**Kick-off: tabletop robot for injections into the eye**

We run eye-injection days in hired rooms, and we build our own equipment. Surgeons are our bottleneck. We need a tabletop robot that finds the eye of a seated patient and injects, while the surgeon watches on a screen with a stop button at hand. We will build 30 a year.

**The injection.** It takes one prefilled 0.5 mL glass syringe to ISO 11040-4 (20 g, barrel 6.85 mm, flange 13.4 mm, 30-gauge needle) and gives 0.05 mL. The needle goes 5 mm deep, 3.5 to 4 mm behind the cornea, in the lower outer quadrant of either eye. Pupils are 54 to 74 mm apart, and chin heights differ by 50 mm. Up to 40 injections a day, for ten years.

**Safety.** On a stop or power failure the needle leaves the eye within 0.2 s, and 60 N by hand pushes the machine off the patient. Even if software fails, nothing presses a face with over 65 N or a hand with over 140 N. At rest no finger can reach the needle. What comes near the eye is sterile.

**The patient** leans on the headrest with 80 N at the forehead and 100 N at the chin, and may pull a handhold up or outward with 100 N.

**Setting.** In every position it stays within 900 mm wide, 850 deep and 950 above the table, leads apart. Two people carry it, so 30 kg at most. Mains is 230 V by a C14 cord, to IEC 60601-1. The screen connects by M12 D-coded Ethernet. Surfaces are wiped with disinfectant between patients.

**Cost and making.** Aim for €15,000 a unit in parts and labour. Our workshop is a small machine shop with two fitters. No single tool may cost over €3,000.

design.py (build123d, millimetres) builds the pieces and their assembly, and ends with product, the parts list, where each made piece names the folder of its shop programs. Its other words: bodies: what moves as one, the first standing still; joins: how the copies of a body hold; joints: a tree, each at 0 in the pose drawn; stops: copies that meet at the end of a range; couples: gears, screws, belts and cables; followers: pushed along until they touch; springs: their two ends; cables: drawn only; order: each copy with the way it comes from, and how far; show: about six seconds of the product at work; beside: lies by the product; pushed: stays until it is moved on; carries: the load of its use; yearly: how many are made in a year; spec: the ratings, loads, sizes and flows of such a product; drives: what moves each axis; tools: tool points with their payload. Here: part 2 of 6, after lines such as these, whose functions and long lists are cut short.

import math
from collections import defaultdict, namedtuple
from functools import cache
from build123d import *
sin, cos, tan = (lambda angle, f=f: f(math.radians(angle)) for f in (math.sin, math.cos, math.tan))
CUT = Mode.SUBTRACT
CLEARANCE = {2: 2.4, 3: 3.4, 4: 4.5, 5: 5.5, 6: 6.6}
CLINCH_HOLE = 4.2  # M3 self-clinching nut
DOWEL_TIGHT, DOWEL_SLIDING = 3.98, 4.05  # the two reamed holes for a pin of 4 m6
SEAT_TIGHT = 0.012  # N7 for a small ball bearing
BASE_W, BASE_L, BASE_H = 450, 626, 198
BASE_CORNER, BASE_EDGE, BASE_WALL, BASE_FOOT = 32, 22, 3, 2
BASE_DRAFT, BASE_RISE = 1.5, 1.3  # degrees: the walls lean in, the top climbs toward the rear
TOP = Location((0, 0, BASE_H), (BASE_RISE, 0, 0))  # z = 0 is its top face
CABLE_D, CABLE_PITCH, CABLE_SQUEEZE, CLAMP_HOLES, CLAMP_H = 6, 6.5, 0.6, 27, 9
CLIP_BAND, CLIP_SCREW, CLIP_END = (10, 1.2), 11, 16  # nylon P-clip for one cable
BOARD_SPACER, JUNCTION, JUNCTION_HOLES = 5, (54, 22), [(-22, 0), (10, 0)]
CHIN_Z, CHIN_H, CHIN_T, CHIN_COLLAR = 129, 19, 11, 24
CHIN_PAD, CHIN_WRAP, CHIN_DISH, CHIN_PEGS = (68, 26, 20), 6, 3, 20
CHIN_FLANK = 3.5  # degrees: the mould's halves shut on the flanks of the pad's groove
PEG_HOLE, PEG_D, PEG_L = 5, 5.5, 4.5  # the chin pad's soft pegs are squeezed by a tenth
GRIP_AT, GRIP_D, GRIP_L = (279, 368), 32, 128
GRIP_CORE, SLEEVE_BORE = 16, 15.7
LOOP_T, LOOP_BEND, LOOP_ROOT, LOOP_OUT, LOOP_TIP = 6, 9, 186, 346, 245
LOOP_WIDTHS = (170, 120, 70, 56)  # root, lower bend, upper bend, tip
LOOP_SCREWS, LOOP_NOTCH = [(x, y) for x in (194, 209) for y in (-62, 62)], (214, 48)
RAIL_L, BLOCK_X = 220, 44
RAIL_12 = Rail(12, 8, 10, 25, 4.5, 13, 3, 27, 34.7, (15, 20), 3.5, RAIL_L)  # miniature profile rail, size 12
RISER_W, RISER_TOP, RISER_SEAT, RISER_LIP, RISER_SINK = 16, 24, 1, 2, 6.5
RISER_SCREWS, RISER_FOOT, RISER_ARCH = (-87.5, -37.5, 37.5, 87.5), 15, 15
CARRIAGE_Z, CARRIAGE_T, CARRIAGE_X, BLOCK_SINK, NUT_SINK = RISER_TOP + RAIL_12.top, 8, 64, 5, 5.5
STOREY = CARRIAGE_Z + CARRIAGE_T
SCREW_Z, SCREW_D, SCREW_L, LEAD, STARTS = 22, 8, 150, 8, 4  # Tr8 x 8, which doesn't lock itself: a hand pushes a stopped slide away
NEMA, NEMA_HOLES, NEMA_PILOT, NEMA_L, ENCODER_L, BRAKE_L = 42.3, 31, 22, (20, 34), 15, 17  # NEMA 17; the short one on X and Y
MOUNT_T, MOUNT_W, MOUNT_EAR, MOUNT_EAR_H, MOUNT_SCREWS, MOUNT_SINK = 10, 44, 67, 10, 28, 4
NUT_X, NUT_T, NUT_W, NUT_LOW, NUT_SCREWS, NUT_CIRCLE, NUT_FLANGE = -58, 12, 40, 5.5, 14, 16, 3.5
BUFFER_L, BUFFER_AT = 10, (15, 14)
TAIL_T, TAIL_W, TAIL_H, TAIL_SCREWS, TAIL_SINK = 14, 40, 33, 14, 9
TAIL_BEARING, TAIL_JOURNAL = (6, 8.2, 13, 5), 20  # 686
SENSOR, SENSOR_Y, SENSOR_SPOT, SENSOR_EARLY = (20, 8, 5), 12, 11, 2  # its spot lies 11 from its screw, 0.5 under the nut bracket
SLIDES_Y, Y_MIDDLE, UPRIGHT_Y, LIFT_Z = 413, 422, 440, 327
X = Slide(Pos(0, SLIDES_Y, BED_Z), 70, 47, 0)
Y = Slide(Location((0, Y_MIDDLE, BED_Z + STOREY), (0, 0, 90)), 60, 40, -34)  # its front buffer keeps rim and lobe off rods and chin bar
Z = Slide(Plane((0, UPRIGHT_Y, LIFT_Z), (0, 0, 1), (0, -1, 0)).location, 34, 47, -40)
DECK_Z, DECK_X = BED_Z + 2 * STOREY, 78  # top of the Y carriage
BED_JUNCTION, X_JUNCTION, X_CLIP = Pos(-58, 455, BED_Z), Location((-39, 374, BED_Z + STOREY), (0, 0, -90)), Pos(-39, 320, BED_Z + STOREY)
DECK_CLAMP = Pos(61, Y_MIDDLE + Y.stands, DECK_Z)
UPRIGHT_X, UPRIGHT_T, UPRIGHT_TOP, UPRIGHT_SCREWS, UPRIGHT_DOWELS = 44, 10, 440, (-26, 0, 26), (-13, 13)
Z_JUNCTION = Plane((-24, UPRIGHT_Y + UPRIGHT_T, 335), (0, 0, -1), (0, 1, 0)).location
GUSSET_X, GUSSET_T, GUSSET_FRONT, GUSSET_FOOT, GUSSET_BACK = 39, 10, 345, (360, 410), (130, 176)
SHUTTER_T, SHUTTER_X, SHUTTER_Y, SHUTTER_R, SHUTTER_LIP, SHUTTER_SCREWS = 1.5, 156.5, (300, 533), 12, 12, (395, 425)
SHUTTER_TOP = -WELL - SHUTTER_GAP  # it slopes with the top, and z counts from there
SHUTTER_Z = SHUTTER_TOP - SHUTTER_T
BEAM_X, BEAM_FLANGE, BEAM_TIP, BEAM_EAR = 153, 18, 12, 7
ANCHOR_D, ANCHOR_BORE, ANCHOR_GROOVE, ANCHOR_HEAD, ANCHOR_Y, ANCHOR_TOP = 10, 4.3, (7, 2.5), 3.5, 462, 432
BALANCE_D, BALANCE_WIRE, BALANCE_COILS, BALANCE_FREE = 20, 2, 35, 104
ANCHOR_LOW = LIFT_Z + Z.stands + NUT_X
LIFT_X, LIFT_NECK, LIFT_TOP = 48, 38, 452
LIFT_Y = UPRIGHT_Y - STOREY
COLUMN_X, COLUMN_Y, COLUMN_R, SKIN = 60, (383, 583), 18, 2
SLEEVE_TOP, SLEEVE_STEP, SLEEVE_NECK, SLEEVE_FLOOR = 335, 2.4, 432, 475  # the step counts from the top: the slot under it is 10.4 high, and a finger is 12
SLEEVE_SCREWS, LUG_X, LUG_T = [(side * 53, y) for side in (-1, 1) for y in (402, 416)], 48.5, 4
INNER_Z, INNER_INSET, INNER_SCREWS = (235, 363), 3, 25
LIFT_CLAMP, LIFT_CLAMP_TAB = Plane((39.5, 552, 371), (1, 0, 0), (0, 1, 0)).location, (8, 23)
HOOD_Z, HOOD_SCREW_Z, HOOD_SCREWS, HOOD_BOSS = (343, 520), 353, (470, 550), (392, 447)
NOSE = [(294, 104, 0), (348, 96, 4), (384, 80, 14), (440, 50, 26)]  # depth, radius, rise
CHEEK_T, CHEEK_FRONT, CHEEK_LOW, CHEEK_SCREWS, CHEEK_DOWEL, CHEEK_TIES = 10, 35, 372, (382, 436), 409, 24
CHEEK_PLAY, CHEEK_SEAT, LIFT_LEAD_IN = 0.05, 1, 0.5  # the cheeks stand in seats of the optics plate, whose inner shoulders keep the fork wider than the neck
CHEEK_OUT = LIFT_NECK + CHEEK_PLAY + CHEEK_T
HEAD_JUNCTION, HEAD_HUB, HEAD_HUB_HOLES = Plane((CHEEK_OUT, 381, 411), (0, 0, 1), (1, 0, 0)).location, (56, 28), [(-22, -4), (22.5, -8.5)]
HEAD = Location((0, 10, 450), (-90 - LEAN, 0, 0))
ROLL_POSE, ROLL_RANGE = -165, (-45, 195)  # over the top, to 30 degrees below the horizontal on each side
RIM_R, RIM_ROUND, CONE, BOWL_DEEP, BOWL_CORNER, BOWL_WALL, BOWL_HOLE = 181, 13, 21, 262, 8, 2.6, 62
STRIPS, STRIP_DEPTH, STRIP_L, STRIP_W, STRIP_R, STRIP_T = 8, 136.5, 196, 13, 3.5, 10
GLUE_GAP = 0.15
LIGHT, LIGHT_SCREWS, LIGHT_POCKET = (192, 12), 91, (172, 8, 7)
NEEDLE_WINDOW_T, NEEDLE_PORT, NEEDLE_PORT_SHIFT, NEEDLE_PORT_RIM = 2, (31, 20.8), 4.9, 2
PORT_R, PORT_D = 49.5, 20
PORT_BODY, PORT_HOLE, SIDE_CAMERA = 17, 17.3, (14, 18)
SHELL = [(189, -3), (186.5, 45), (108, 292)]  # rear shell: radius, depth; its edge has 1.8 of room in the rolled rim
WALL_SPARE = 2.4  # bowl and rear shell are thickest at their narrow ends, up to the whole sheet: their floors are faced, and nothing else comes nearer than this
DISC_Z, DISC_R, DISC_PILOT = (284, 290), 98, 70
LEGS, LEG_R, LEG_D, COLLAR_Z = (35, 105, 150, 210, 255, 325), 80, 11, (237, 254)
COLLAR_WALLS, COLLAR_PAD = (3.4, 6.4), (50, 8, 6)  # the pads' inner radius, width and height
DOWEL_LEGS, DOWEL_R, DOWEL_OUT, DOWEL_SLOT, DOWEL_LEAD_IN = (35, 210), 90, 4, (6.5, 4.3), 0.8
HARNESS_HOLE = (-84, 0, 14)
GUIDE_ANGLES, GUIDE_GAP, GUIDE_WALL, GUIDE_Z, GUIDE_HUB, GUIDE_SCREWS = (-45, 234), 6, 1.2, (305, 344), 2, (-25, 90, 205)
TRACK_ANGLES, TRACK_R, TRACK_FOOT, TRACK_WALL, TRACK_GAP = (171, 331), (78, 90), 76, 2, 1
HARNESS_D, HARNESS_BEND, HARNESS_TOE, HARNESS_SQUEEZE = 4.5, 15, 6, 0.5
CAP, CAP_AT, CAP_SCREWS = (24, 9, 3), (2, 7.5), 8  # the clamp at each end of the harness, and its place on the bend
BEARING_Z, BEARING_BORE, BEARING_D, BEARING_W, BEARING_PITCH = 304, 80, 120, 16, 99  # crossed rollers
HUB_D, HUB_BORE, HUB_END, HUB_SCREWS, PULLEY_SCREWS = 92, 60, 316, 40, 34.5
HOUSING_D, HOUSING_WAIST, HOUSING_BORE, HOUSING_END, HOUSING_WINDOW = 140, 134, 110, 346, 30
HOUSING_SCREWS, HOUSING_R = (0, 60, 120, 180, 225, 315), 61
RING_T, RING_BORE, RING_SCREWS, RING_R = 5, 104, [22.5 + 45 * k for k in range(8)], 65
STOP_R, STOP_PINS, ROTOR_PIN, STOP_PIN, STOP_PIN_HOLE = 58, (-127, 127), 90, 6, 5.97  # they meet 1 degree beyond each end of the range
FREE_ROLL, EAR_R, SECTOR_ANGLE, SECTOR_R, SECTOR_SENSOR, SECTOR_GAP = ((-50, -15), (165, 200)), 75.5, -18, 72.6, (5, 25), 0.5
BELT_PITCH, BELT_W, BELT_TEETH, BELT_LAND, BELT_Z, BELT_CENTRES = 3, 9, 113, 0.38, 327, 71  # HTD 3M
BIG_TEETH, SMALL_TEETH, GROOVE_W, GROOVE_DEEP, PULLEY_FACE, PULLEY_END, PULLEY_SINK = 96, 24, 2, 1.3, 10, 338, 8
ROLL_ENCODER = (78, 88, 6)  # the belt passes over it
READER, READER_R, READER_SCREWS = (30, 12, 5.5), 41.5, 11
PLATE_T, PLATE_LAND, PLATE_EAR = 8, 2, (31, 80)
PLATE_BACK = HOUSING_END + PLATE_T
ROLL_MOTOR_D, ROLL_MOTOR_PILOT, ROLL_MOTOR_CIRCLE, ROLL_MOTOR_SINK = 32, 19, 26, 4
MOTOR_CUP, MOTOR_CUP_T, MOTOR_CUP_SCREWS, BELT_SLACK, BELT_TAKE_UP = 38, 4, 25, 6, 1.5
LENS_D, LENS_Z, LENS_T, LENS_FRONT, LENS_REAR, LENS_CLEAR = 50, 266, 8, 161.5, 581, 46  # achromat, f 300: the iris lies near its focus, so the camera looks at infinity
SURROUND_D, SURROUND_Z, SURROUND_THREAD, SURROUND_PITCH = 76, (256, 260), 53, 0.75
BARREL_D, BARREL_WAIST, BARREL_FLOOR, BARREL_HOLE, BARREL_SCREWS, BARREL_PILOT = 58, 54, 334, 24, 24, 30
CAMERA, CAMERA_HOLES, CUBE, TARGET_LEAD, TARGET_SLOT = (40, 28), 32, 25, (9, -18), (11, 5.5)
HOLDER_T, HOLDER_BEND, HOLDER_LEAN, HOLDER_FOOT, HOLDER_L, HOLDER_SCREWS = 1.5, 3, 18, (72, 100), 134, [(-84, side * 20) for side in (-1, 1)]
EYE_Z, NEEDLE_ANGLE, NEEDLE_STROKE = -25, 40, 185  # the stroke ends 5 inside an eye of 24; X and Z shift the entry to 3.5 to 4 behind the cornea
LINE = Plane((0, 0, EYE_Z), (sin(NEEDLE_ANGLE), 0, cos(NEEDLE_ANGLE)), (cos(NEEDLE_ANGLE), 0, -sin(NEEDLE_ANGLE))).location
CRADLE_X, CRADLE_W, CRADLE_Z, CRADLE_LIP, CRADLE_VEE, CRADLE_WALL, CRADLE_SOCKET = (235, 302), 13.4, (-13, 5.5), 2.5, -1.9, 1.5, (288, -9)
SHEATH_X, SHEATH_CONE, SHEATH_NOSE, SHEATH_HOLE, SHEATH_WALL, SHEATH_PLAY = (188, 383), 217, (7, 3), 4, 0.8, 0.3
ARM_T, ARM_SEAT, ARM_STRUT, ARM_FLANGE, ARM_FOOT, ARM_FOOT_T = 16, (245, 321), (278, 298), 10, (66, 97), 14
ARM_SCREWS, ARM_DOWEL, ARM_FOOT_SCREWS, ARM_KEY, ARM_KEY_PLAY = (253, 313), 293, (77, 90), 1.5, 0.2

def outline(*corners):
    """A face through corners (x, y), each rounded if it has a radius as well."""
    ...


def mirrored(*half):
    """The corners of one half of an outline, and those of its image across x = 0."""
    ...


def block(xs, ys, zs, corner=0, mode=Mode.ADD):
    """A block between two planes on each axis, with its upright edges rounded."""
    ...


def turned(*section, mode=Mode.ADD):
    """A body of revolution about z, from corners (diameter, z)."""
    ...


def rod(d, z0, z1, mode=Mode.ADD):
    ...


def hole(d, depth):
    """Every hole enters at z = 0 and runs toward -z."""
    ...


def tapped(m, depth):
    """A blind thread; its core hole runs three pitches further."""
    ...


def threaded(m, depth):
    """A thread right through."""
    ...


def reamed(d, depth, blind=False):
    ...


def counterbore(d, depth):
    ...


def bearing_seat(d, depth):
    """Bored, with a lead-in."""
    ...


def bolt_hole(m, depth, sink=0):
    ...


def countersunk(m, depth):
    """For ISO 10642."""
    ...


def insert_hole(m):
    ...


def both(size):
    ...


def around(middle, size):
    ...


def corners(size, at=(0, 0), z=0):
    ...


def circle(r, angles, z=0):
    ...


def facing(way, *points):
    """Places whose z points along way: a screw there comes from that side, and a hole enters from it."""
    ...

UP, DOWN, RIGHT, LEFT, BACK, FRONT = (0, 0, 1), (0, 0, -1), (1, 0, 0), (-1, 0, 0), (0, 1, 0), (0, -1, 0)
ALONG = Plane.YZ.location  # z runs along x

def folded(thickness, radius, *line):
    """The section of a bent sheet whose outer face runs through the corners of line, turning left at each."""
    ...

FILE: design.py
def chin_room():
    """The chin pad as a solid, without its groove."""
    width, depth, height = CHIN_PAD
    radius = (width**2 / 4 + CHIN_DISH**2) / (2 * CHIN_DISH)
    with BuildPart() as room:
        with BuildSketch(Plane.XY.offset(-CHIN_WRAP)):
            RectangleRounded(width, depth, 3)
        extrude(amount=height + 1, taper=1)
        with Locations(*facing(BACK, (0, 0, height - CHIN_WRAP - CHIN_DISH + radius))):
            rod(2 * radius, -depth, depth, CUT)
        fillet(room.faces().sort_by(Axis.Z)[-1].edges(), 1.5)
    return room.part


def chin_groove():
    """The section by which the pad straddles the bar."""
    root = CHIN_T / 2 - 0.05
    return outline(*mirrored((root + CHIN_WRAP * tan(CHIN_FLANK), -CHIN_WRAP), (root, 0)))


@cache
def make_chin_pad():
    with BuildPart() as pad:
        add(chin_room())
        with BuildSketch(Plane.YZ):
            add(chin_groove())
        extrude(amount=CHIN_PAD[0], both=True, mode=CUT)
        with Locations(*[(x, 0) for x in both(CHIN_PEGS)]):
            rod(PEG_D, 0, -PEG_L)
    return pad.part


LOOP_H = GRIP_L + 2 * LOOP_T
LOOP_CORNER = LOOP_BEND + LOOP_T


def loop_foot():
    root, low = LOOP_WIDTHS[0] / 2, LOOP_WIDTHS[1] / 2
    half = [(*LOOP_NOTCH, 12), (LOOP_ROOT, LOOP_NOTCH[1], 6), (LOOP_ROOT, root, 6), (BASE_W / 2, root, 60), (LOOP_OUT - LOOP_CORNER, low)]
    return [*[(x, -y, *r) for x, y, *r in half], *half[::-1]]


def loop_top():
    high, tip = LOOP_WIDTHS[2] / 2, LOOP_WIDTHS[3] / 2
    return [(LOOP_TIP, -tip, 14), (LOOP_OUT - LOOP_CORNER, -high), (LOOP_OUT - LOOP_CORNER, high), (LOOP_TIP, tip, 14)]


@cache
def make_grip_loop():
    """Its foot lies on z = 0, and x counts from the middle of the base."""
    _, low, high, _ = (width / 2 for width in LOOP_WIDTHS)
    with BuildPart() as loop:
        for z, leg in ((0, loop_foot()), (LOOP_H - LOOP_T, loop_top())):
            with BuildSketch(Plane.XY.offset(z)):
                add(outline(*leg))
            extrude(amount=LOOP_T)
        with BuildSketch(Plane.YZ.offset(LOOP_OUT)):
            add(outline(*mirrored((low, LOOP_CORNER), (high, LOOP_H - LOOP_CORNER))))
        extrude(amount=-LOOP_T)
        for z, width, way in ((LOOP_CORNER, low, -1), (LOOP_H - LOOP_CORNER, high, 1)):
            with BuildSketch(Plane.XY.offset(z)):
                with Locations((LOOP_OUT - LOOP_T / 2, 0)):
                    Rectangle(LOOP_T, 2 * width)
            revolve(axis=Axis((LOOP_OUT - LOOP_CORNER, 0, z), (0, -way, 0)), revolution_arc=90)
        with Locations(*facing(DOWN, (GRIP_AT[0], 0, 0)), (GRIP_AT[0], 0, LOOP_H)):
            countersunk(6, LOOP_T)
        with Locations(*facing(DOWN, *[(x, y, 0) for x, y in LOOP_SCREWS])):
            bolt_hole(5, LOOP_T)
    return loop.part


@cache
def make_grip_core():
    with BuildPart() as core:
        rod(GRIP_CORE, 0, GRIP_L)
        chamfer(core.edges().filter_by(GeomType.CIRCLE), 0.5)
        with Locations(*facing(DOWN, (0, 0, 0)), (0, 0, GRIP_L)):
            tapped(6, 14)
    return core.part


@cache
def make_grip_sleeve():
    with BuildPart() as sleeve:
        turned((SLEEVE_BORE, 0), (GRIP_D, 0), (GRIP_D, GRIP_L - 1), (SLEEVE_BORE, GRIP_L - 1))
    return sleeve.part


# ================================================================ slides
def motor_wall(slide):
    """Where the nut bracket's buffer meets the motor bracket."""
    return NUT_X - NUT_T / 2 - BUFFER_L - slide.stroke


def tail_wall(slide):
    return NUT_X + NUT_T / 2 + BUFFER_L + slide.stroke


def carriage_frame(slide):
    return slide.frame * Pos(slide.stands, 0, STOREY)


def rail_screws(rail):
    count = (rail.length - 10) // rail.pitch + 1
    return [rail.pitch * (k - (count - 1) / 2) for k in range(count)]


def block_screws(slide):
    return [at for x in both(BLOCK_X) for y in both(slide.gauge) for at in corners(RAIL_12.holes, (x, y))]


def sensor_places(slide):
    """The nut bracket's edge comes over each sensor's spot a little before its buffer touches."""
    inset = BUFFER_L + SENSOR_EARLY + SENSOR_SPOT
    return [Location((motor_wall(slide) + inset, SENSOR_Y, 0), (0, 0, 180)), Pos(tail_wall(slide) - inset, SENSOR_Y, 0)]


def slide_bed(slide, thickness):
    """Seats and threads in the plate that a slide stands on."""
    for y in both(slide.gauge):
        block(both(RAIL_L / 2 + 3.5), around(y, RISER_W + 0.1), (0, -RISER_SEAT), 3.5, CUT)
    with Locations(*[(x, y) for x in RISER_SCREWS for y in both(slide.gauge)], *[(motor_wall(slide) - MOUNT_T / 2, y) for y in both(MOUNT_SCREWS)],
                   *[(tail_wall(slide) + TAIL_T / 2, y) for y in both(TAIL_SCREWS)]):
        threaded(4, thickness)
    with Locations(*sensor_places(slide)):
        threaded(3, thickness)


def slide_carriage(slide):
    """Screw holes in the plate that rides on a slide."""
    with Locations(*block_screws(slide)):
        bolt_hole(3, CARRIAGE_T, BLOCK_SINK)
    with Locations(*[(NUT_X, y) for y in both(NUT_SCREWS)]):
        bolt_hole(4, CARRIAGE_T, NUT_SINK)


def junction_screws(at, holes=JUNCTION_HOLES):
    return [at * Pos(x, y) for x, y in holes]


def clamp_screws(*clamps):
    return [at * Pos(x, 0) for at in clamps for x in both(CLAMP_HOLES / 2)]


@cache
def make_riser():
    """Lifts a rail over the lead screw; the rail lies on z = 0, against the lip."""
    height = RISER_TOP + RISER_SEAT
    with BuildPart() as riser:
        block(both(RAIL_L / 2), both(RISER_W / 2), (-height, 0))
        block(both(RAIL_L / 2), (RAIL_12.w / 2, RISER_W / 2), (0, RISER_LIP))
        for left, right in zip((-RAIL_L, *RISER_SCREWS), (*RISER_SCREWS, RAIL_L)):  # it stands on a foot at each screw
            block((left + RISER_FOOT / 2, right - RISER_FOOT / 2), both(RISER_W), (-height, RISER_ARCH - height), mode=CUT)
        with Locations(*[(x, 0) for x in rail_screws(RAIL_12)]):
            tapped(3, 7)
        with Locations(*[(x, 0) for x in RISER_SCREWS]):
            bolt_hole(4, height, RISER_SINK)
    return riser.part


@cache
def make_motor_bracket():
    """The motor lies against z = 0, and the bed against y = 0."""
    with BuildPart() as bracket:
        with BuildSketch():
            add(outline(*mirrored((MOUNT_EAR / 2, 0), (MOUNT_EAR / 2, MOUNT_EAR_H), (MOUNT_W / 2, MOUNT_EAR_H, 2), (MOUNT_W / 2, MOUNT_W, 3))))
        extrude(amount=MOUNT_T)
        with Locations((0, SCREW_Z, MOUNT_T)):
            hole(NEMA_PILOT + 0.1, MOUNT_T)
            with Locations(*corners((NEMA_HOLES, NEMA_HOLES))):
                bolt_hole(3, MOUNT_T, MOUNT_SINK)
        with Locations(*facing(BACK, *[(x, MOUNT_EAR_H, MOUNT_T / 2) for x in both(MOUNT_SCREWS)])):
            bolt_hole(4, MOUNT_EAR_H)
    return bracket.part


NUT_HOLES = circle(NUT_CIRCLE / 2, (45, 135, 225, 315))


@cache
def make_nut_bracket():
    """The nut's flange lies against z = 0."""
    with BuildPart() as bracket:
        block(both(NUT_W / 2), (NUT_LOW, CARRIAGE_Z), (0, NUT_T), 1)
        with Locations((0, SCREW_Z, NUT_T)):
            hole(10.4, NUT_T)
            with Locations(*NUT_HOLES):
                bolt_hole(3, NUT_T)
        with Locations(*[(x, BUFFER_AT[1], NUT_T) for x in both(BUFFER_AT[0])]):
            threaded(4, NUT_T)
        with Locations(*facing(BACK, *[(x, CARRIAGE_Z, NUT_T / 2) for x in both(NUT_SCREWS)])):
            tapped(4, 10)
        with Locations(*facing(FRONT, (0, NUT_LOW, NUT_T / 2))):  # on Z, the balance spring's anchor
            threaded(4, SCREW_Z - NUT_LOW)
    return bracket.part


@cache
def make_tail_bracket():
    _, _, outer, width = TAIL_BEARING
    with BuildPart() as bracket:
        block(both(TAIL_W / 2), (0, TAIL_H), (0, TAIL_T), 1)
        with Locations((0, SCREW_Z, TAIL_T)):
            hole(outer - 2.5, TAIL_T)
            bearing_seat(outer - SEAT_TIGHT, width)
        with Locations(*facing(BACK, *[(x, TAIL_H, TAIL_T / 2) for x in both(TAIL_SCREWS)])):
            bolt_hole(4, TAIL_H, TAIL_SINK)
    return bracket.part


@cache
def make_x_carriage():
    here = carriage_frame(X).inverse()
    side, nose = Y.gauge + RISER_W / 2 + 2, Y_MIDDLE - SLIDES_Y + motor_wall(Y) - MOUNT_T - 1
    front, rear = around(Y_MIDDLE - SLIDES_Y, RAIL_L + 12)
    with BuildPart() as carriage:
        with BuildSketch():
            add(outline(*mirrored((MOUNT_EAR / 2 + 1, nose, 3), (MOUNT_EAR / 2 + 14, front, 8), (side, front, 3), (side, rear, 3))))
        extrude(amount=-CARRIAGE_T)
        block(both(28), (28, 114), (0, -CARRIAGE_T), 8, CUT)
        block((0, 44), (-52, 0), (0, -CARRIAGE_T), 8, CUT)
        block((-2, 28), (-98, -60), (0, -CARRIAGE_T), 8, CUT)
        slide_carriage(X)
        with Locations(here * Y.frame):
            slide_bed(Y, CARRIAGE_T)
        with Locations(*junction_screws(here * X_JUNCTION)):
            threaded(3, CARRIAGE_T)
        with Locations(here * X_CLIP * Pos(CLIP_SCREW, 0)):
            threaded(4, CARRIAGE_T)
    return carriage.part


def deck_points(xs, ys, z=DECK_Z):
    return [(x, y, z) for x in xs for y in ys]


UPRIGHT_MIDDLE = UPRIGHT_Y + UPRIGHT_T / 2


@cache
def make_y_carriage():
    here = carriage_frame(Y).inverse()
    with BuildPart() as carriage:
        block(both(CARRIAGE_X), both(DECK_X), (0, -CARRIAGE_T), 3)
        block((-46, 44), both(28), (0, -CARRIAGE_T), 8, CUT)
        slide_carriage(Y)
        with Locations(here):
            with Locations(*facing(DOWN, *deck_points(UPRIGHT_SCREWS, [UPRIGHT_MIDDLE], DECK_Z - CARRIAGE_T))):
                countersunk(5, CARRIAGE_T)
            with Locations(*facing(DOWN, *deck_points(both(GUSSET_X), GUSSET_FOOT, DECK_Z - CARRIAGE_T))):
                countersunk(4, CARRIAGE_T)
            with Locations(*deck_points(UPRIGHT_DOWELS, [UPRIGHT_MIDDLE])):
                reamed(DOWEL_TIGHT, CARRIAGE_T)
            with Locations(*clamp_screws(DECK_CLAMP)):
                threaded(3, CARRIAGE_T)
    return carriage.part


SENSOR_HOLE = (NUT_X, 14)


@cache
def make_upright():
    """The bed of the Z slide."""
    here, foot = Z.frame.inverse(), DECK_Z - LIFT_Z
    with BuildPart() as upright:
        block((foot, UPRIGHT_TOP - LIFT_Z + 5), both(UPRIGHT_X), (0, -UPRIGHT_T), 1)
        block((28, 94), both(18), (0, -UPRIGHT_T), 8, CUT)
        block((foot + 24, -140), both(26), (0, -UPRIGHT_T), 8, CUT)
        with BuildSketch():  # the spring's anchor runs here
            with Locations((NUT_X, 0)):
                SlotCenterToCenter(2 * Z.stroke + 2, ANCHOR_D + 2)
        extrude(amount=-UPRIGHT_T, mode=CUT)
        slide_bed(Z, UPRIGHT_T)
        with Locations(SENSOR_HOLE):
            hole(12, UPRIGHT_T)
        with Locations((ANCHOR_TOP - LIFT_Z, 0)):
            threaded(4, UPRIGHT_T)
        with Locations(*[(z - LIFT_Z, y) for z in GUSSET_BACK for y in both(GUSSET_X)]):
            bolt_hole(4, UPRIGHT_T)
        with Locations(*junction_screws(here * Z_JUNCTION)):
            threaded(3, UPRIGHT_T)
        with Locations(*facing(LEFT, *[(foot, y, -UPRIGHT_T / 2) for y in UPRIGHT_SCREWS])):
            tapped(5, 14)
        with Locations(*facing(LEFT, *[(foot, y, -UPRIGHT_T / 2) for y in UPRIGHT_DOWELS])):
            reamed(DOWEL_SLIDING, 9, blind=True)
    return upright.part


@cache
def make_gusset():
    low, high = (BASE_H + SHUTTER_Z / cos(BASE_RISE) + y * tan(BASE_RISE) for y in (GUSSET_FRONT + 30, UPRIGHT_Y))
    with BuildPart() as gusset:
        with BuildSketch(Plane.YZ):
            add(outline((GUSSET_FRONT, DECK_Z), (UPRIGHT_Y, DECK_Z), (UPRIGHT_Y, high), (GUSSET_FRONT + 30, low, 6), (GUSSET_FRONT, DECK_Z + 18, 10)))
            add(outline((GUSSET_FRONT + 13, DECK_Z + 20, 6), (UPRIGHT_Y - 20, DECK_Z + 20, 6), (UPRIGHT_Y - 20, low - 14, 6), (GUSSET_FRONT + 36, low - 14, 6)), mode=CUT)
        extrude(amount=GUSSET_T / 2, both=True)
        with Locations(*facing(DOWN, *deck_points([0], GUSSET_FOOT)), *facing(BACK, *[(0, UPRIGHT_Y, z) for z in GUSSET_BACK])):
            tapped(4, 12)
        with Locations(*[TOP * Pos(0, y, SHUTTER_Z) for y in SHUTTER_SCREWS]):
            tapped(3, 8)
    return gusset.part

@cache
def make_shutter():
    """Moves with the column and keeps the opening in the base shut. With its three lips and the beam under it, it gives 0.7 for 30 N."""
    motor, wall = MOUNT_EAR / 2 + 0.5, COLUMN_X - SKIN - 0.5
    (front, rear), bend, low = SHUTTER_Y, 2 * SHUTTER_T, SHUTTER_T - SHUTTER_LIP
    side, back = SHUTTER_X - bend, rear - bend
    with BuildPart() as shutter:
        block(both(side), (front, back), (0, SHUTTER_T), SHUTTER_R)
        with BuildSketch(Plane.XZ.offset(SHUTTER_R - back)):
            add(folded(SHUTTER_T, SHUTTER_T, (SHUTTER_X, low), (SHUTTER_X, SHUTTER_T), (-SHUTTER_X, SHUTTER_T), (-SHUTTER_X, low)))
        extrude(amount=back - front - 2 * SHUTTER_R)
        with BuildSketch(Plane.YZ):
            add(folded(SHUTTER_T, SHUTTER_T, (rear, low), (rear, SHUTTER_T), (back - SHUTTER_R, SHUTTER_T)))
        extrude(amount=side - SHUTTER_R, both=True)
        with BuildSketch():
            add(outline(*mirrored((motor, LIFT_Y - 1, 2), (motor, UPRIGHT_Y - 1), (UPRIGHT_X + 1, UPRIGHT_Y - 1), (UPRIGHT_X + 1, 424, 2), (wall, 424, 2), (wall, UPRIGHT_Y + UPRIGHT_T + 4, 2))))
        extrude(amount=SHUTTER_T, mode=CUT)
        with Locations(*deck_points(both(GUSSET_X), SHUTTER_SCREWS, SHUTTER_T)):
            bolt_hole(3, SHUTTER_T)
        with Locations(*[(x, y, SHUTTER_T) for x, y in SLEEVE_SCREWS]):
            hole(CLINCH_HOLE, SHUTTER_T)
    return shutter.part


@cache
def make_shutter_beam():
    """Hangs on the gussets' upper screws, behind the upright, and carries the shutter's rear."""
    face, foot = UPRIGHT_Y + UPRIGHT_T, GUSSET_BACK[1] - BEAM_EAR
    top, end = (BASE_H + SHUTTER_Z / cos(BASE_RISE) + y * tan(BASE_RISE) for y in (face, face + BEAM_FLANGE))
    with BuildPart() as beam:
        with BuildSketch(Plane.YZ):
            add(folded(SHUTTER_T, SHUTTER_T, (face + BEAM_FLANGE, end), (face, top), (face, foot)))
        extrude(amount=BEAM_X, both=True)
        with BuildSketch(Plane.XZ.offset(-face)):  # its web tapers to the tips
            for side in (-1, 1):
                add(outline((side * (GUSSET_X + BEAM_EAR), foot), (side * BEAM_X, foot), (side * BEAM_X, top - BEAM_TIP)))
        extrude(amount=SHUTTER_T, dir=BACK, mode=CUT)
        with Locations(*facing(BACK, *[(x, face + SHUTTER_T, GUSSET_BACK[1]) for x in both(GUSSET_X)])):
            bolt_hole(4, SHUTTER_T)
    return beam.part


def anchor(reach):
    """A sleeve on an M4 screw, for one hook of the balance spring, which hangs in the groove at reach from its foot."""
    (neck, width), end = ANCHOR_GROOVE, reach + ANCHOR_HEAD
    near, far = around(reach, width)
    with BuildPart() as sleeve:
        turned((ANCHOR_BORE, 0), (ANCHOR_D, 0), (ANCHOR_D, near), (neck, near), (neck, far), (ANCHOR_D, far), (ANCHOR_D, end), (ANCHOR_BORE, end))
    return sleeve.part


UPPER_REACH, LOWER_REACH = ANCHOR_Y - UPRIGHT_Y - UPRIGHT_T, ANCHOR_Y - UPRIGHT_Y + NUT_LOW


@cache
def make_upper_anchor():
    return anchor(UPPER_REACH)


@cache
def make_lower_anchor():
    return anchor(LOWER_REACH)


def coil(outer, wire, length):
    """A coil spring, as the tube that its turns fill"""
    with BuildPart() as spring:
        turned((outer - 2 * wire, 0), (outer, 0), (outer, length), (outer - 2 * wire, length))
    return spring.part


# Close-wound, with 17 N of initial tension and 0.8 N a mm: it lifts 107 N at the bottom and 32 at the top, and the head weighs 73.
BALANCE_L = ANCHOR_TOP - ANCHOR_LOW - ANCHOR_D  # its hooks, not drawn, reach 17 further, round the anchors


@cache
def make_balance_spring():
    return coil(BALANCE_D, BALANCE_WIRE, BALANCE_L)


@cache
def make_lift_plate():
    middle = LIFT_Z + Z.stands
    top = LIFT_TOP - middle
    with BuildPart() as plate:
        with BuildSketch():
            half = [(-CARRIAGE_X, LIFT_X, 3), (CARRIAGE_X, LIFT_X, 3), (CARRIAGE_X + 12, LIFT_NECK, 8), (top, LIFT_NECK, 2)]
            add(outline(*[(x, -y, r) for x, y, r in half], *half[::-1]))
        extrude(amount=-CARRIAGE_T)
        block((-44, 50), both(15), (0, -CARRIAGE_T), 8, CUT)
        block((80, top - 14), both(20), (0, -CARRIAGE_T), 8, CUT)
        chamfer(plate.edges().group_by(Axis.Z)[-1], LIFT_LEAD_IN)  # leads the cheeks on
        slide_carriage(Z)
        with Locations(*[(HOOD_SCREW_Z - middle, y) for y in both(INNER_SCREWS)]):
            threaded(3, CARRIAGE_T)
        for side in (-1, 1):
            with Locations(*facing((0, side, 0), *[(z - middle, side * LIFT_NECK, -CARRIAGE_T / 2) for z in CHEEK_SCREWS])):
                tapped(4, 12)
            with Locations(*facing((0, side, 0), (CHEEK_DOWEL - middle, side * LIFT_NECK, -CARRIAGE_T / 2))):
                reamed(DOWEL_TIGHT, 8, blind=True)
    return plate.part


# ================================================================ column covers
def column(inset, zs, mode=Mode.ADD):
    block(both(COLUMN_X - inset), (COLUMN_Y[0] + inset, COLUMN_Y[1] - inset), zs, COLUMN_R - inset, mode)


@cache
def make_column_sleeve():
    """Stands on the shutter; its rear part floats over the base's top."""
    wide, rear = both(COLUMN_X + 1), COLUMN_Y[1] + 1
    with BuildPart() as sleeve:
        column(0, (BASE_H, SLEEVE_TOP))
        with BuildPart(mode=CUT):
            column(SKIN, (BASE_H, SLEEVE_TOP))
            with Locations(TOP):
                block(wide, (SLEEVE_FLOOR, rear), (-BASE_EDGE, SLEEVE_STEP + SKIN), mode=CUT)
        with Locations(TOP):
            block(wide, (0, rear), (-BASE_EDGE, SHUTTER_TOP), mode=CUT)
            block(wide, (SLEEVE_NECK, rear), (SHUTTER_Z, SLEEVE_STEP), mode=CUT)
            for side in (-1, 1):
                block((side * LUG_X, side * (COLUMN_X - 1)), (SLEEVE_SCREWS[0][1] - 5, SLEEVE_SCREWS[1][1] + 5), (SHUTTER_TOP, SHUTTER_TOP + LUG_T))
            with Locations(*[(x, y, SHUTTER_TOP + LUG_T) for x, y in SLEEVE_SCREWS]):
                bolt_hole(3, LUG_T)
    return sleeve.part


@cache
def make_inner_sleeve():
    """Rises with the head and closes the gap over the column sleeve"""
    face, outer = COLUMN_Y[0] + INNER_INSET, COLUMN_X - INNER_INSET
    with BuildPart() as sleeve:
        column(INNER_INSET, INNER_Z)
        column(INNER_INSET + SKIN, INNER_Z, CUT)
        (thick, drop), half = LIFT_CLAMP_TAB, CLAMP_HOLES / 2 + 4
        with BuildSketch(Plane(LIFT_CLAMP)):  # a tab for the clamp of the head's leads
            add(outline((-half, -6, 3), (half, -6, 3), (half, drop), (-half, 6, 3)))
        extrude(amount=-thick)
        with Locations(*clamp_screws(LIFT_CLAMP)):
            insert_hole(3)
            bolt_hole(3, thick)
        for side in (-1, 1):
            block(around(side * INNER_SCREWS, 10), (face + 1, LIFT_Y), (HOOD_SCREW_Z - 6, INNER_Z[1]))
            block(around(side * INNER_SCREWS, SKIN), (face + 1, LIFT_Y), INNER_Z)
            with Locations(*facing(FRONT, (side * INNER_SCREWS, face, HOOD_SCREW_Z))):
                countersunk(3, LIFT_Y - face)
            with Locations(*facing((side, 0, 0), *[(side * outer, y, HOOD_SCREW_Z) for y in HOOD_SCREWS])):
                rod(10, -1, -8)
                insert_hole(3)
    return sleeve.part


@cache
def hood_body(inset):
    """A round nose over the roll joint, blended into the top of the column."""
    with BuildPart() as body:
        column(inset, (HOOD_Z[0] - inset, HOOD_Z[1] - inset))
        fillet(body.faces().sort_by(Axis.Z)[-1].edges(), COLUMN_R - 1 - inset)
        for k, (z, radius, rise) in enumerate(NOSE):
            with BuildSketch(Plane(HEAD * Location((0, -rise, z - (0.5 if inset and not k else 0)), (0, 0, 90)))):
                Circle(radius - inset)
        loft()
    return body.part


def hood(side):
    cheek = CHEEK_OUT
    with BuildPart() as shell:
        add(hood_body(0))
        add(hood_body(SKIN), mode=CUT)
        split(bisect_by=Plane.YZ.offset(0.1))
        with Locations(*facing(RIGHT, (cheek, *HOOD_BOSS))):
            rod(11, 0, 40)
        with Locations(*facing(RIGHT, *[(COLUMN_X - INNER_INSET, y, HOOD_SCREW_Z) for y in HOOD_SCREWS])):
            rod(10, 0, 2)
        with Locations(*facing(RIGHT, (cheek + 4, *HOOD_BOSS))):
            bolt_hole(3, 4)
            rod(7, 0, 40, CUT)
        with Locations(*facing(RIGHT, *[(COLUMN_X, y, HOOD_SCREW_Z) for y in HOOD_SCREWS])):
            countersunk(3, INNER_INSET)
        with BuildPart(mode=CUT):  # the boss ends at the skin
            with Locations(*facing(RIGHT, (cheek, *HOOD_BOSS))):
                rod(12, 5, 41)
            add(hood_body(0), mode=CUT)
        if side < 0:
            mirror(about=Plane.YZ, mode=Mode.REPLACE)
    return shell.part


@cache
def make_right_hood():
    return hood(1)


@cache
def make_left_hood():
    return hood(-1)


# ================================================================ roll joint and optics
def on_head(x, y, z):
    return (HEAD * Pos(x, y, z)).position


CHEEK_X, CHEEK_FACE = CHEEK_OUT - CHEEK_T / 2, PLATE_BACK - CHEEK_SEAT
LIFT_MIDDLE = LIFT_Y + CARRIAGE_T / 2


@cache
def make_cheek():
    """Holds the optics plate at its lean before the lift plate."""
    low, high = (on_head(0, y, CHEEK_FACE) for y in (CHEEK_FRONT, -CHEEK_FRONT))
    rear = LIFT_Y + CARRIAGE_T + 1
    with BuildPart() as cheek:
        with BuildSketch(Plane.YZ):
            add(outline((low.Y, low.Z), (LIFT_Y - 6, CHEEK_LOW, 6), (rear, CHEEK_LOW, 2), (rear, LIFT_TOP, 2), (high.Y, high.Z)))
        extrude(amount=CHEEK_T / 2, both=True)
        with Locations(*facing(RIGHT, *[(CHEEK_T / 2, LIFT_MIDDLE, z) for z in CHEEK_SCREWS])):
            bolt_hole(4, CHEEK_T)
        with Locations(*facing(RIGHT, (CHEEK_T / 2, LIFT_MIDDLE, CHEEK_DOWEL))):
            reamed(DOWEL_SLIDING, CHEEK_T)
        with Locations(*facing(RIGHT, (CHEEK_T / 2, *HOOD_BOSS)), *junction_screws(Pos(-CHEEK_X, 0, 0) * HEAD_JUNCTION, HEAD_HUB_HOLES)):
            threaded(3, CHEEK_T)
        with Locations(*[HEAD * at for at in facing(DOWN, *[(0, y, CHEEK_FACE) for y in both(CHEEK_TIES)])]):
            tapped(4, 9)
    return cheek.part


PLATE_FRONT = HOUSING_END - PLATE_LAND
ROLL_MOTOR_HOLES = circle(ROLL_MOTOR_CIRCLE / 2, (45, 135, 225, 315))
BARREL_HOLES = circle(BARREL_SCREWS, (0, 90, 180, 270))


def eared_disc():
    width, reach = PLATE_EAR
    with BuildSketch() as face:
        Circle(HOUSING_WAIST / 2)
        with Locations((0, -reach / 2)):
            RectangleRounded(2 * width, reach, 4)
        offset(amount=6)  # out and back, which rounds the two inside corners
        offset(amount=-6)
    return face.sketch


def guide_screws(out):
    """In the optics plate's edge."""
    return [Rot(0, 0, angle) * Pos(HOUSING_WAIST / 2 + out, 0, HOUSING_END + PLATE_T / 2) * ALONG for angle in GUIDE_SCREWS]


@cache
def make_optics_plate():
    depth = PLATE_BACK - PLATE_FRONT
    with BuildPart() as plate:
        with BuildSketch(Plane.XY.offset(HOUSING_END)):
            add(eared_disc())
        extrude(amount=PLATE_T)
        rod(HOUSING_BORE - 0.05, PLATE_FRONT, HOUSING_END)  # centres the housing
        with BuildSketch(Plane.XY.offset(PLATE_BACK)):  # the fork that the motor cup slides in
            with Locations((0, BELT_SLACK - BELT_CENTRES - MOTOR_CUP / 2)):
                SlotCenterToCenter(MOTOR_CUP, MOTOR_CUP + 0.1, rotation=90)
            with Locations((TARGET_LEAD[0], TARGET_LEAD[1] - TARGET_SLOT[0] / 2)):  # the fixation target's lead comes out beside the camera
                SlotCenterToCenter(*TARGET_SLOT, rotation=90)
        extrude(amount=-depth, mode=CUT)
        for side in (-1, 1):  # the cheeks' seats
            block((side * (CHEEK_OUT - CHEEK_T), side * (CHEEK_OUT + 2 * CHEEK_PLAY)), both(CHEEK_FRONT + 3.5), (CHEEK_FACE, PLATE_BACK), 3.5, CUT)
        with Locations(*[(x, -BELT_CENTRES, PLATE_BACK) for x in both(MOTOR_CUP_SCREWS)]):
            threaded(4, PLATE_T)
        with Locations(*guide_screws(0)):
            tapped(3, 7)
        with Locations((0, 0, PLATE_BACK)):
            hole(BARREL_PILOT, depth)
            with Locations(*circle(HOUSING_R, HOUSING_SCREWS)):
                bolt_hole(4, depth)
            with Locations(*BARREL_HOLES):
                bolt_hole(3, depth)
            with Locations(*[(x, READER_R) for x in both(READER_SCREWS)]):
                bolt_hole(2, depth)
            with Locations((0, READER_R)):
                hole(7, depth)
        with Locations(*facing(DOWN, *corners((CAMERA_HOLES, CAMERA_HOLES), z=PLATE_FRONT))):
            bolt_hole(3, depth, 4)
        with Locations(*facing(DOWN, *corners((2 * CHEEK_X, 2 * CHEEK_TIES), z=PLATE_FRONT))):
            bolt_hole(4, depth, 4.5)
    return plate.part


@cache
def make_motor_cup():
    """Carries the roll motor, which lies on z = 0. The pulley enters the slack belt from behind; the cup is then drawn outward and clamped from behind."""
    top = ROLL_MOTOR_SINK + MOTOR_CUP_T
    with BuildPart() as cup:
        with BuildSketch(Plane.XY.offset(ROLL_MOTOR_SINK)):
            RectangleRounded(2 * PLATE_EAR[0], MOTOR_CUP + 2, 12)
            with Locations(*[(x, 0) for x in both(MOTOR_CUP_SCREWS)]):
                SlotCenterToCenter(2 * BELT_TAKE_UP, CLEARANCE[4], rotation=90, mode=CUT)
        extrude(amount=MOTOR_CUP_T)
        rod(MOTOR_CUP, -MOTOR_CUP_T, top)
        rod(ROLL_MOTOR_D + 0.4, 0, top, CUT)
        hole(ROLL_MOTOR_PILOT + 0.1, MOTOR_CUP_T)
        with Locations(*ROLL_MOTOR_HOLES):
            bolt_hole(3, MOTOR_CUP_T)
    return cup.part


HARNESS_R, TRACK_Z = -HARNESS_HOLE[0], (SHELL[2][1], GUIDE_Z[0] - TRACK_GAP)
# Each end of the harness turns from its leg into the axis' direction. In an end's frame x points outward and y along the leg; way is the side of z that it leaves on.
End = namedtuple("End", "frame way")
FIXED_END, MOVING_END = (End(Rot(0, 0, angle) * Location((HARNESS_R, 0, z), (0, 0, HARNESS_TOE)), way)
                         for angle, z, way in ((0, GUIDE_Z[1] - GUIDE_WALL - HARNESS_D / 2, 1), (180, TRACK_Z[1] + HARNESS_D / 2, -1)))
CAP_SEAT = HARNESS_D / 2 - HARNESS_SQUEEZE


def cap_seat(end):
    return end.frame * Pos(CAP_SEAT, CAP_AT[0], end.way * CAP_AT[1]) * ALONG


def cap_screws(end):
    return [cap_seat(end) * Pos(x, 0) for x in both(CAP_SCREWS)]


def harness_seat(end):
    """A groove for the bend, open outward and shallower than the harness, and holes for the clamp's inserts."""
    with BuildSketch(Plane(end.frame * Pos(-HARNESS_D / 2, 0, 0) * ALONG)) as groove:
        with Locations((HARNESS_BEND, end.way * HARNESS_BEND)):
            Circle(HARNESS_BEND + HARNESS_D / 2)
            Circle(HARNESS_BEND - HARNESS_D / 2, mode=CUT)
        Rectangle(2 * HARNESS_BEND, 2 * HARNESS_BEND, mode=Mode.INTERSECT)
    extrude(groove.sketch, amount=HARNESS_BEND, mode=CUT)
    with Locations(*cap_screws(end)):
        insert_hole(3)


@cache
def make_harness_clamp():
    length, width, thickness = CAP
    with BuildPart() as clamp:
        block(both(length / 2), both(width / 2), (0, thickness), 3)
        with Locations(*[(x, 0, thickness) for x in both(CAP_SCREWS)]):
            countersunk(3, thickness)
    return clamp.part


TRACK_LEGS = [angle for angle in LEGS if TRACK_ANGLES[0] < angle < TRACK_ANGLES[1]]


@cache
def make_harness_track():
    """Turns with the rotor, on three of the bowl's screws, and closes the guide's trough: the harness's moving leg lies on it, and is clamped to it."""
    (inner, outer), (front, back), ys = TRACK_R, TRACK_Z, around(CAP_AT[0], CAP[0] + 2)
    with BuildPart() as track:
        with BuildSketch(Plane(Rot(0, 0, TRACK_ANGLES[0]) * Plane.XZ.location)):
            add(outline((TRACK_FOOT, front), (outer, front), (outer, back), (inner, back), (inner, back - TRACK_WALL), (outer - TRACK_WALL, back - TRACK_WALL),
                        (outer - TRACK_WALL, front + TRACK_WALL), (TRACK_FOOT, front + TRACK_WALL)))
        revolve(axis=Axis.Z, revolution_arc=TRACK_ANGLES[1] - TRACK_ANGLES[0])
        with Locations(MOVING_END.frame * Pos(0, 0, -back - HARNESS_D / 2)):
            block((CAP_SEAT - 8.5, CAP_SEAT), ys, TRACK_Z)
            block((CAP_SEAT, outer), ys, TRACK_Z, mode=CUT)
            block(both(CAP[0]), (-CAP[0], ys[0]), TRACK_Z, mode=CUT)  # the track ends with the clamp's seat
        rod(2 * (inner - 1), front + TRACK_WALL, back, CUT)  # the clamp ring's ears pass here
        harness_seat(MOVING_END)
        with Locations(HARNESS_HOLE[:2]):  # for the grommet's lip
            rod(HARNESS_HOLE[2] + 3, front, front + 2, CUT)
        with Locations(*circle(LEG_R, TRACK_LEGS, back)):
            bolt_hole(4, back - front)
            counterbore(8.2, back - front - TRACK_WALL)
    return track.part


@cache
def make_harness_guide():
    """A trough round the housing, open toward the rotor, in which the loop of the harness rolls."""
    (inner, outer), (front, back), hub = around(HARNESS_R, GUIDE_GAP), GUIDE_Z, HOUSING_WAIST / 2 + 0.1
    floor = back - GUIDE_WALL
    with BuildPart() as guide:
        with BuildSketch(Plane(Rot(0, 0, GUIDE_ANGLES[0]) * Plane.XZ.location)):
            add(outline((hub, PLATE_BACK), (hub, floor), (inner - GUIDE_WALL, floor), (inner - GUIDE_WALL, front), (inner, front), (inner, floor), (outer, floor), (outer, front),
                        (outer + GUIDE_WALL, front), (outer + GUIDE_WALL, back), (hub + GUIDE_HUB, back), (hub + GUIDE_HUB, PLATE_BACK)))
        revolve(axis=Axis.Z, revolution_arc=GUIDE_ANGLES[1] - GUIDE_ANGLES[0])
        with Locations(FIXED_END.frame * Pos(0, 0, HARNESS_D / 2 - floor)):  # the fixed end's seat, and a window that its plug passes
            block((CAP_SEAT - 12, CAP_SEAT), around(CAP_AT[0], CAP[0] + 2), (floor, PLATE_BACK))
            block((CAP_SEAT, outer), around(CAP_AT[0], CAP[0] + 2), (floor - 7, back), mode=CUT)
        harness_seat(FIXED_END)
        with Locations(*guide_screws(GUIDE_HUB + 0.2)):
            bolt_hole(3, GUIDE_HUB + 1)
    return guide.part


BEARING_BACK = BEARING_Z + BEARING_W
HOUSING_SECTION = [(BEARING_D + 1, BEARING_Z + 0.1), (HOUSING_D - 1, BEARING_Z + 0.1), (HOUSING_D, BEARING_Z + 0.6), (HOUSING_D, BEARING_BACK - 1), (HOUSING_WAIST, BEARING_BACK + 2),
                   (HOUSING_WAIST, HOUSING_END - 0.5), (HOUSING_WAIST - 1, HOUSING_END), (HOUSING_BORE + 1, HOUSING_END), (HOUSING_BORE, HOUSING_END - 0.5),
                   (HOUSING_BORE, BEARING_BACK), (BEARING_D, BEARING_BACK), (BEARING_D, BEARING_Z + 0.6)]


@cache
def make_roll_housing():
    """Its seat, 120 H7, is 0.1 shallower than the bearing, so that the clamp ring presses the split ring shut."""
    with BuildPart() as housing:
        turned(*HOUSING_SECTION)
        block(both(HOUSING_WINDOW), (-HOUSING_D, 0), (BEARING_BACK - 0.5, HOUSING_END), mode=CUT)  # the belt leaves here
        with Locations(*facing(DOWN, *circle(RING_R, RING_SCREWS, BEARING_Z + 0.1))):
            tapped(3, 9)
        with Locations(*circle(HOUSING_R, HOUSING_SCREWS, HOUSING_END)):
            tapped(4, 10)
    return housing.part


@cache
def make_clamp_ring():
    with BuildPart() as ring:
        with BuildSketch(Plane.XY.offset(BEARING_Z)):
            for rolls in FREE_ROLL:
                add(outline((0, 0), *[at[:2] for at in circle(2 * EAR_R, [ROLL_POSE + SECTOR_ANGLE + roll for roll in rolls])]))
            Circle(EAR_R, mode=Mode.INTERSECT)
            Circle(HOUSING_D / 2)
            offset(amount=5.5)  # out and back, which rounds the inside corners
            offset(amount=-5.5)
            Circle(RING_BORE / 2, mode=CUT)
        extrude(amount=-RING_T)
        with Locations(*facing(DOWN, *circle(RING_R, RING_SCREWS, BEARING_Z - RING_T))):
            countersunk(3, RING_T)
        with Locations(*circle(STOP_R, STOP_PINS, BEARING_Z)):
            reamed(STOP_PIN_HOLE, RING_T)
    return ring.part


JOURNAL = BEARING_BORE - 0.02  # 80 g6
HUB_SECTION = [(HUB_BORE, DISC_Z[1] - 4), (DISC_PILOT - 1, DISC_Z[1] - 4), (DISC_PILOT - 0.04, DISC_Z[1] - 3.5), (DISC_PILOT - 0.04, DISC_Z[1]), (HUB_D - 1, DISC_Z[1]), (HUB_D, DISC_Z[1] + 0.5),
               (HUB_D, BEARING_Z), (JOURNAL, BEARING_Z), (JOURNAL, HUB_END - 0.5), (JOURNAL - 1, HUB_END), (HUB_BORE, HUB_END)]
HUB_HOLES = circle(HUB_SCREWS, range(30, 360, 60))
PULLEY_HOLES = circle(PULLEY_SCREWS, range(0, 360, 45))


@cache
def make_roll_hub():
    with BuildPart() as hub:
        turned(*HUB_SECTION)
        with Locations(*facing(DOWN, *[(x, y, DISC_Z[1]) for x, y, _ in HUB_HOLES])):
            tapped(3, 9)
        with Locations(*[(x, y, HUB_END) for x, y, _ in PULLEY_HOLES]):
            tapped(3, 8)
    return hub.part


def pitch_radius(teeth):
    return teeth * BELT_PITCH / (2 * math.pi)


def belt_grooves(teeth, zs):
    """Round-bottomed grooves for an HTD 3M belt."""
    with BuildSketch(Plane.XY.offset(zs[0])) as grooves:
        with PolarLocations(pitch_radius(teeth) - BELT_LAND, teeth):
            SlotOverall(2 * GROOVE_DEEP, GROOVE_W)
    extrude(grooves.sketch, amount=zs[1] - zs[0], mode=CUT)


PULLEY_D = 2 * (pitch_radius(BIG_TEETH) - BELT_LAND)
TEETH_Z = around(BELT_Z, PULLEY_FACE)
PULLEY_SECTION = [(HUB_BORE, HUB_END + 1), (JOURNAL - 1, HUB_END + 1), (JOURNAL, HUB_END + 1.5), (JOURNAL, BEARING_BACK), (HUB_D + 3, BEARING_BACK), (HUB_D + 3, TEETH_Z[0]),
                  (PULLEY_D, TEETH_Z[0]), (PULLEY_D, TEETH_Z[1]), (ROLL_ENCODER[0] - 0.05, TEETH_Z[1]), (ROLL_ENCODER[0] - 0.05, PULLEY_END - 0.5), (ROLL_ENCODER[0] - 1, PULLEY_END), (HUB_BORE, PULLEY_END)]


@cache
def make_roll_pulley():
    """Also clamps the bearing's inner ring against the hub."""
    with BuildPart() as pulley:
        turned(*PULLEY_SECTION)
        belt_grooves(BIG_TEETH, TEETH_Z)
        with Locations(*[(x, y, PULLEY_END) for x, y, _ in PULLEY_HOLES]):
            bolt_hole(3, PULLEY_END - HUB_END, PULLEY_SINK)
    return pulley.part


def sag(radius, d):
    return radius - math.sqrt(radius**2 - d**2 / 4)


LENS_SEAT = LENS_Z + LENS_T - sag(LENS_REAR, LENS_CLEAR)
LENS_RIM = LENS_Z + sag(LENS_FRONT, LENS_CLEAR)
BARREL_FRONT, THREAD_END = SURROUND_Z[1] + 0.5, 268
BARREL_SECTION = [(SURROUND_THREAD, BARREL_FRONT), (BARREL_D, BARREL_FRONT), (BARREL_D, DISC_Z[0] - 2), (BARREL_WAIST, DISC_Z[0]), (BARREL_WAIST, PLATE_FRONT),
                  (BARREL_PILOT - 0.04, PLATE_FRONT), (BARREL_PILOT - 0.04, PLATE_FRONT + 2.5), (BARREL_PILOT - 1, PLATE_FRONT + 3), (BARREL_HOLE, PLATE_FRONT + 3),
                  (BARREL_HOLE, BARREL_FLOOR), (LENS_CLEAR, BARREL_FLOOR), (LENS_CLEAR, LENS_SEAT),
                  (LENS_D + 0.1, LENS_SEAT), (LENS_D + 0.1, THREAD_END + 2), (SURROUND_THREAD + 0.2, THREAD_END + 2), (SURROUND_THREAD + 0.2, THREAD_END), (SURROUND_THREAD, THREAD_END)]


@cache
def make_lens_barrel():
    """Stands still inside the hub."""
    with BuildPart() as barrel:
        turned(*BARREL_SECTION)
        with Locations(*[(x, y, PLATE_FRONT) for x, y, _ in BARREL_HOLES]):
            tapped(3, 7)
        with Locations((*TARGET_LEAD, PLATE_FRONT)):
            hole(5, PLATE_FRONT - BARREL_FLOOR)
    return barrel.part


SURROUND_SECTION = [(58, SURROUND_Z[0]), (SURROUND_D - 3, SURROUND_Z[0]), (SURROUND_D, SURROUND_Z[0] + 1.5), (SURROUND_D, SURROUND_Z[1]), (SURROUND_THREAD - 1.2, SURROUND_Z[1]),
                    (SURROUND_THREAD - 1.2, SURROUND_Z[1] + 1.5), (SURROUND_THREAD, SURROUND_Z[1] + 1.5), (SURROUND_THREAD, LENS_RIM - 0.5), (SURROUND_THREAD - 1, LENS_RIM), (LENS_CLEAR, LENS_RIM), (LENS_CLEAR, 263)]


@cache
def make_lens_surround():
    """Screws into the barrel, M53 x 0.75, and holds the lens."""
    with BuildPart() as ring:
        turned(*SURROUND_SECTION)
    return ring.part


PORT_SECTION = [(11, -1.5), (PORT_D - 1, -1.5), (PORT_D, -1), (PORT_D, 0), (PORT_BODY, 0), (PORT_BODY, 11.5), (PORT_BODY - 1, 12), (SIDE_CAMERA[0] + 0.1, 12), (SIDE_CAMERA[0] + 0.1, 0), (11, 0)]


@cache
def make_port_ring():
    with BuildPart() as ring:
        turned(*PORT_SECTION)
    return ring.part


LEG_HOLES, ARM_HOLES = circle(LEG_R, LEGS), [(r, 0, 0) for r in ARM_FOOT_SCREWS]
SECTOR_AT = circle(SECTOR_R, [SECTOR_ANGLE])[0]


@cache
def make_rotor_disc():
    front, back = DISC_Z
    with BuildPart() as disc:
        turned((DISC_PILOT, front), (2 * DISC_R, front), (2 * DISC_R, back), (DISC_PILOT, back))
        block((ARM_FOOT[0] - 3.5, DISC_R + 5), both((ARM_T + ARM_KEY_PLAY) / 2), (front, front + ARM_KEY), 3.5, CUT)  # keys the injector's arm
        with Locations(*facing(DOWN, *[(x, y, front) for x, y, _ in HUB_HOLES])):
            countersunk(3, back - front)
        with Locations((0, 0, back)):
            with Locations(*LEG_HOLES, *ARM_HOLES):
                bolt_hole(4, back - front)
            with Locations(*circle(STOP_R, [ROTOR_PIN])):
                reamed(STOP_PIN_HOLE, back - front)
            with Locations(*circle(DOWEL_R, DOWEL_LEGS)):
                reamed(DOWEL_TIGHT, back - front)
            with Locations(SECTOR_AT):
                bolt_hole(SECTOR_SENSOR[0], back - front)
            with Locations(*HOLDER_SCREWS):
                threaded(3, back - front)
            with Locations(HARNESS_HOLE[:2]):
                hole(HARNESS_HOLE[2], back - front)
            with Locations(*circle(72, (67, 125, 235, 293))):
                hole(38, back - front)
    return disc.part


# ================================================================ bowl
def cone_radius(z):
    """Of the bowl's inner face, which leaves the rolled rim on a tangent."""
    return RIM_R - RIM_ROUND / cos(CONE) - z * tan(CONE)


@cache
def bowl_body(inset):
    """All that lies behind the face that the patient sees, or behind a face inset from it, up to the rim's edge."""
    roll, floor = RIM_ROUND - inset, BOWL_DEEP + inset
    start = (RIM_R - roll * cos(CONE), -roll * sin(CONE))
    with BuildPart() as body:
        with BuildSketch(Plane.XZ):
            with BuildLine():
                FilletPolyline((0, floor), (start[0] - (floor - start[1]) * tan(CONE), floor), start, radius=BOWL_CORNER + inset)
                ThreePointArc(start, (RIM_R, -roll), (RIM_R + roll, 0))
                Polyline((RIM_R + roll, 0), (RIM_R + roll, 2 * BOWL_DEEP), (0, 2 * BOWL_DEEP), (0, floor))
            make_face()
        revolve(axis=Axis.Z)
    return body.part

def strip_frame(k):
    """On the bowl's inner face: x runs toward the floor, z into the wall."""
    return Rot(0, 0, 360 / STRIPS * k) * Plane((cone_radius(STRIP_DEPTH), 0, STRIP_DEPTH), (-sin(CONE), 0, cos(CONE)), (cos(CONE), 0, sin(CONE))).location


RIM_EDGE = -1
NEEDLE_PORT_AT = NEEDLE_PORT_SHIFT + (strip_frame(0).inverse() * LINE * Pos(cone_radius(EYE_Z) / (sin(NEEDLE_ANGLE) + cos(NEEDLE_ANGLE) * tan(CONE)), 0, 0)).position.X


def slot(k, inset=0):
    """The outline of a strip. The first widens round the needle's port"""
    with BuildSketch() as face:
        RectangleRounded(STRIP_L - 2 * inset, STRIP_W - 2 * inset, STRIP_R)
        if k == 0:
            with Locations((NEEDLE_PORT_AT, 0)):
                RectangleRounded(*[size + 2 * (NEEDLE_PORT_RIM + GLUE_GAP - inset) for size in NEEDLE_PORT], STRIP_R)
    return face.sketch


@cache
def make_bowl():
    with BuildPart() as bowl:
        add(bowl_body(0))
        add(bowl_body(BOWL_WALL), mode=CUT)
        turned((2 * RIM_R, RIM_EDGE), (4 * RIM_R, RIM_EDGE), (4 * RIM_R, 2 * BOWL_DEEP), (2 * RIM_R, 2 * BOWL_DEEP), mode=CUT)
        for k in range(STRIPS):
            with BuildSketch(Plane(strip_frame(k))):
                add(slot(k))
            extrude(amount=STRIP_T, both=True, mode=CUT)
        with Locations((0, 0, BOWL_DEEP + BOWL_WALL)):
            hole(BOWL_HOLE, BOWL_WALL)
            with Locations((PORT_R, 0)):
                hole(PORT_HOLE, BOWL_WALL)
    return bowl.part


@cache
def make_bowl_collar():
    """Six pads bear on the bowl's faced floor; gap-filling adhesive joins its ring to the cone, in a fixture that centres the bowl and clocks the needle's port.
    Its legs stand on the rotor disc. One dowel enters a hole that is reamed in that fixture, and the other a slot"""
    (start, width, height), floor, (length, slot_w) = COLLAR_PAD, BOWL_DEEP + BOWL_WALL, DOWEL_SLOT
    clear = (BOWL_WALL + WALL_SPARE) / cos(CONE)
    round_pin, slot_pin = (Rot(0, 0, angle) * Pos(DOWEL_R, 0, DISC_Z[0]) for angle in DOWEL_LEGS)
    with BuildPart() as collar:
        turned(*[(2 * (cone_radius(z) + out), z) for z, out in ((COLLAR_Z[0], 0), *[(z, clear + wall) for z, wall in zip(COLLAR_Z, COLLAR_WALLS)], (COLLAR_Z[1], 0))])
        with Locations(*circle(LEG_R, LEGS)):
            rod(LEG_D, COLLAR_Z[0] + 2, DISC_Z[0])
        with Locations(*[Rot(0, 0, angle) for angle in DOWEL_LEGS]):
            block((LEG_R, DOWEL_R + 6), both(4.8), (COLLAR_Z[1] + 12, DISC_Z[0]), 4)
        add(bowl_body(BOWL_WALL + WALL_SPARE), mode=Mode.INTERSECT)
        with Locations(*[Rot(0, 0, angle) for angle in LEGS]):
            block((start, LEG_R), both(width / 2), (floor, floor + height), 2)
        with Locations(*circle(LEG_R, LEGS, DISC_Z[0])):
            insert_hole(4)
        with Locations(round_pin):
            reamed(DOWEL_SLIDING, DOWEL_OUT + 2)
            turned((0, 0), (DOWEL_SLIDING + 2 * DOWEL_LEAD_IN, 0), (DOWEL_SLIDING - 1, -DOWEL_LEAD_IN - 0.5), (0, -DOWEL_LEAD_IN - 0.5), mode=CUT)
        for grow, depth, taper in ((0, DOWEL_OUT + 2, 0), (2 * DOWEL_LEAD_IN, DOWEL_LEAD_IN, 45)):
            with BuildSketch(Plane(slot_pin * Rot(180, 0, 0))):
                SlotOverall(length + grow, slot_w + grow)
            extrude(amount=depth, taper=taper, mode=CUT)
    return collar.part


@cache
def make_light_window():
    """Frosted; it fills a slot of the bowl and carries a light board on its back."""
    length, width, depth = LIGHT_POCKET
    with BuildPart() as window:
        block(both(STRIP_L / 2 - GLUE_GAP), both(STRIP_W / 2 - GLUE_GAP), (0, STRIP_T), STRIP_R)
        block(both(length / 2), both(width / 2), (STRIP_T - depth, STRIP_T), 3.5, CUT)
        with Locations(*[(x, 0, STRIP_T) for x in both(LIGHT_SCREWS)]):
            tapped(2, 5.5)
    return window.part


@cache
def make_needle_window():
    """Fills the first slot, but for the port that takes the needle sleeve."""
    with BuildPart() as window:
        with BuildSketch():
            add(slot(0, GLUE_GAP))
            with Locations((NEEDLE_PORT_AT, 0)):
                RectangleRounded(*NEEDLE_PORT, 1, mode=CUT)
        extrude(amount=NEEDLE_WINDOW_T)
    return window.part


def round_holder(grow, corner):
    """The section of the syringe holder, grown all round; it lies across the needle's line."""
    with BuildSketch() as face:
        with Locations((0, sum(CRADLE_Z) / 2)):
            RectangleRounded(CRADLE_W + 2 * grow, CRADLE_Z[1] - CRADLE_Z[0] + 2 * grow, corner)
    return face.sketch


SHEATH_OUT = SHEATH_PLAY + SHEATH_WALL
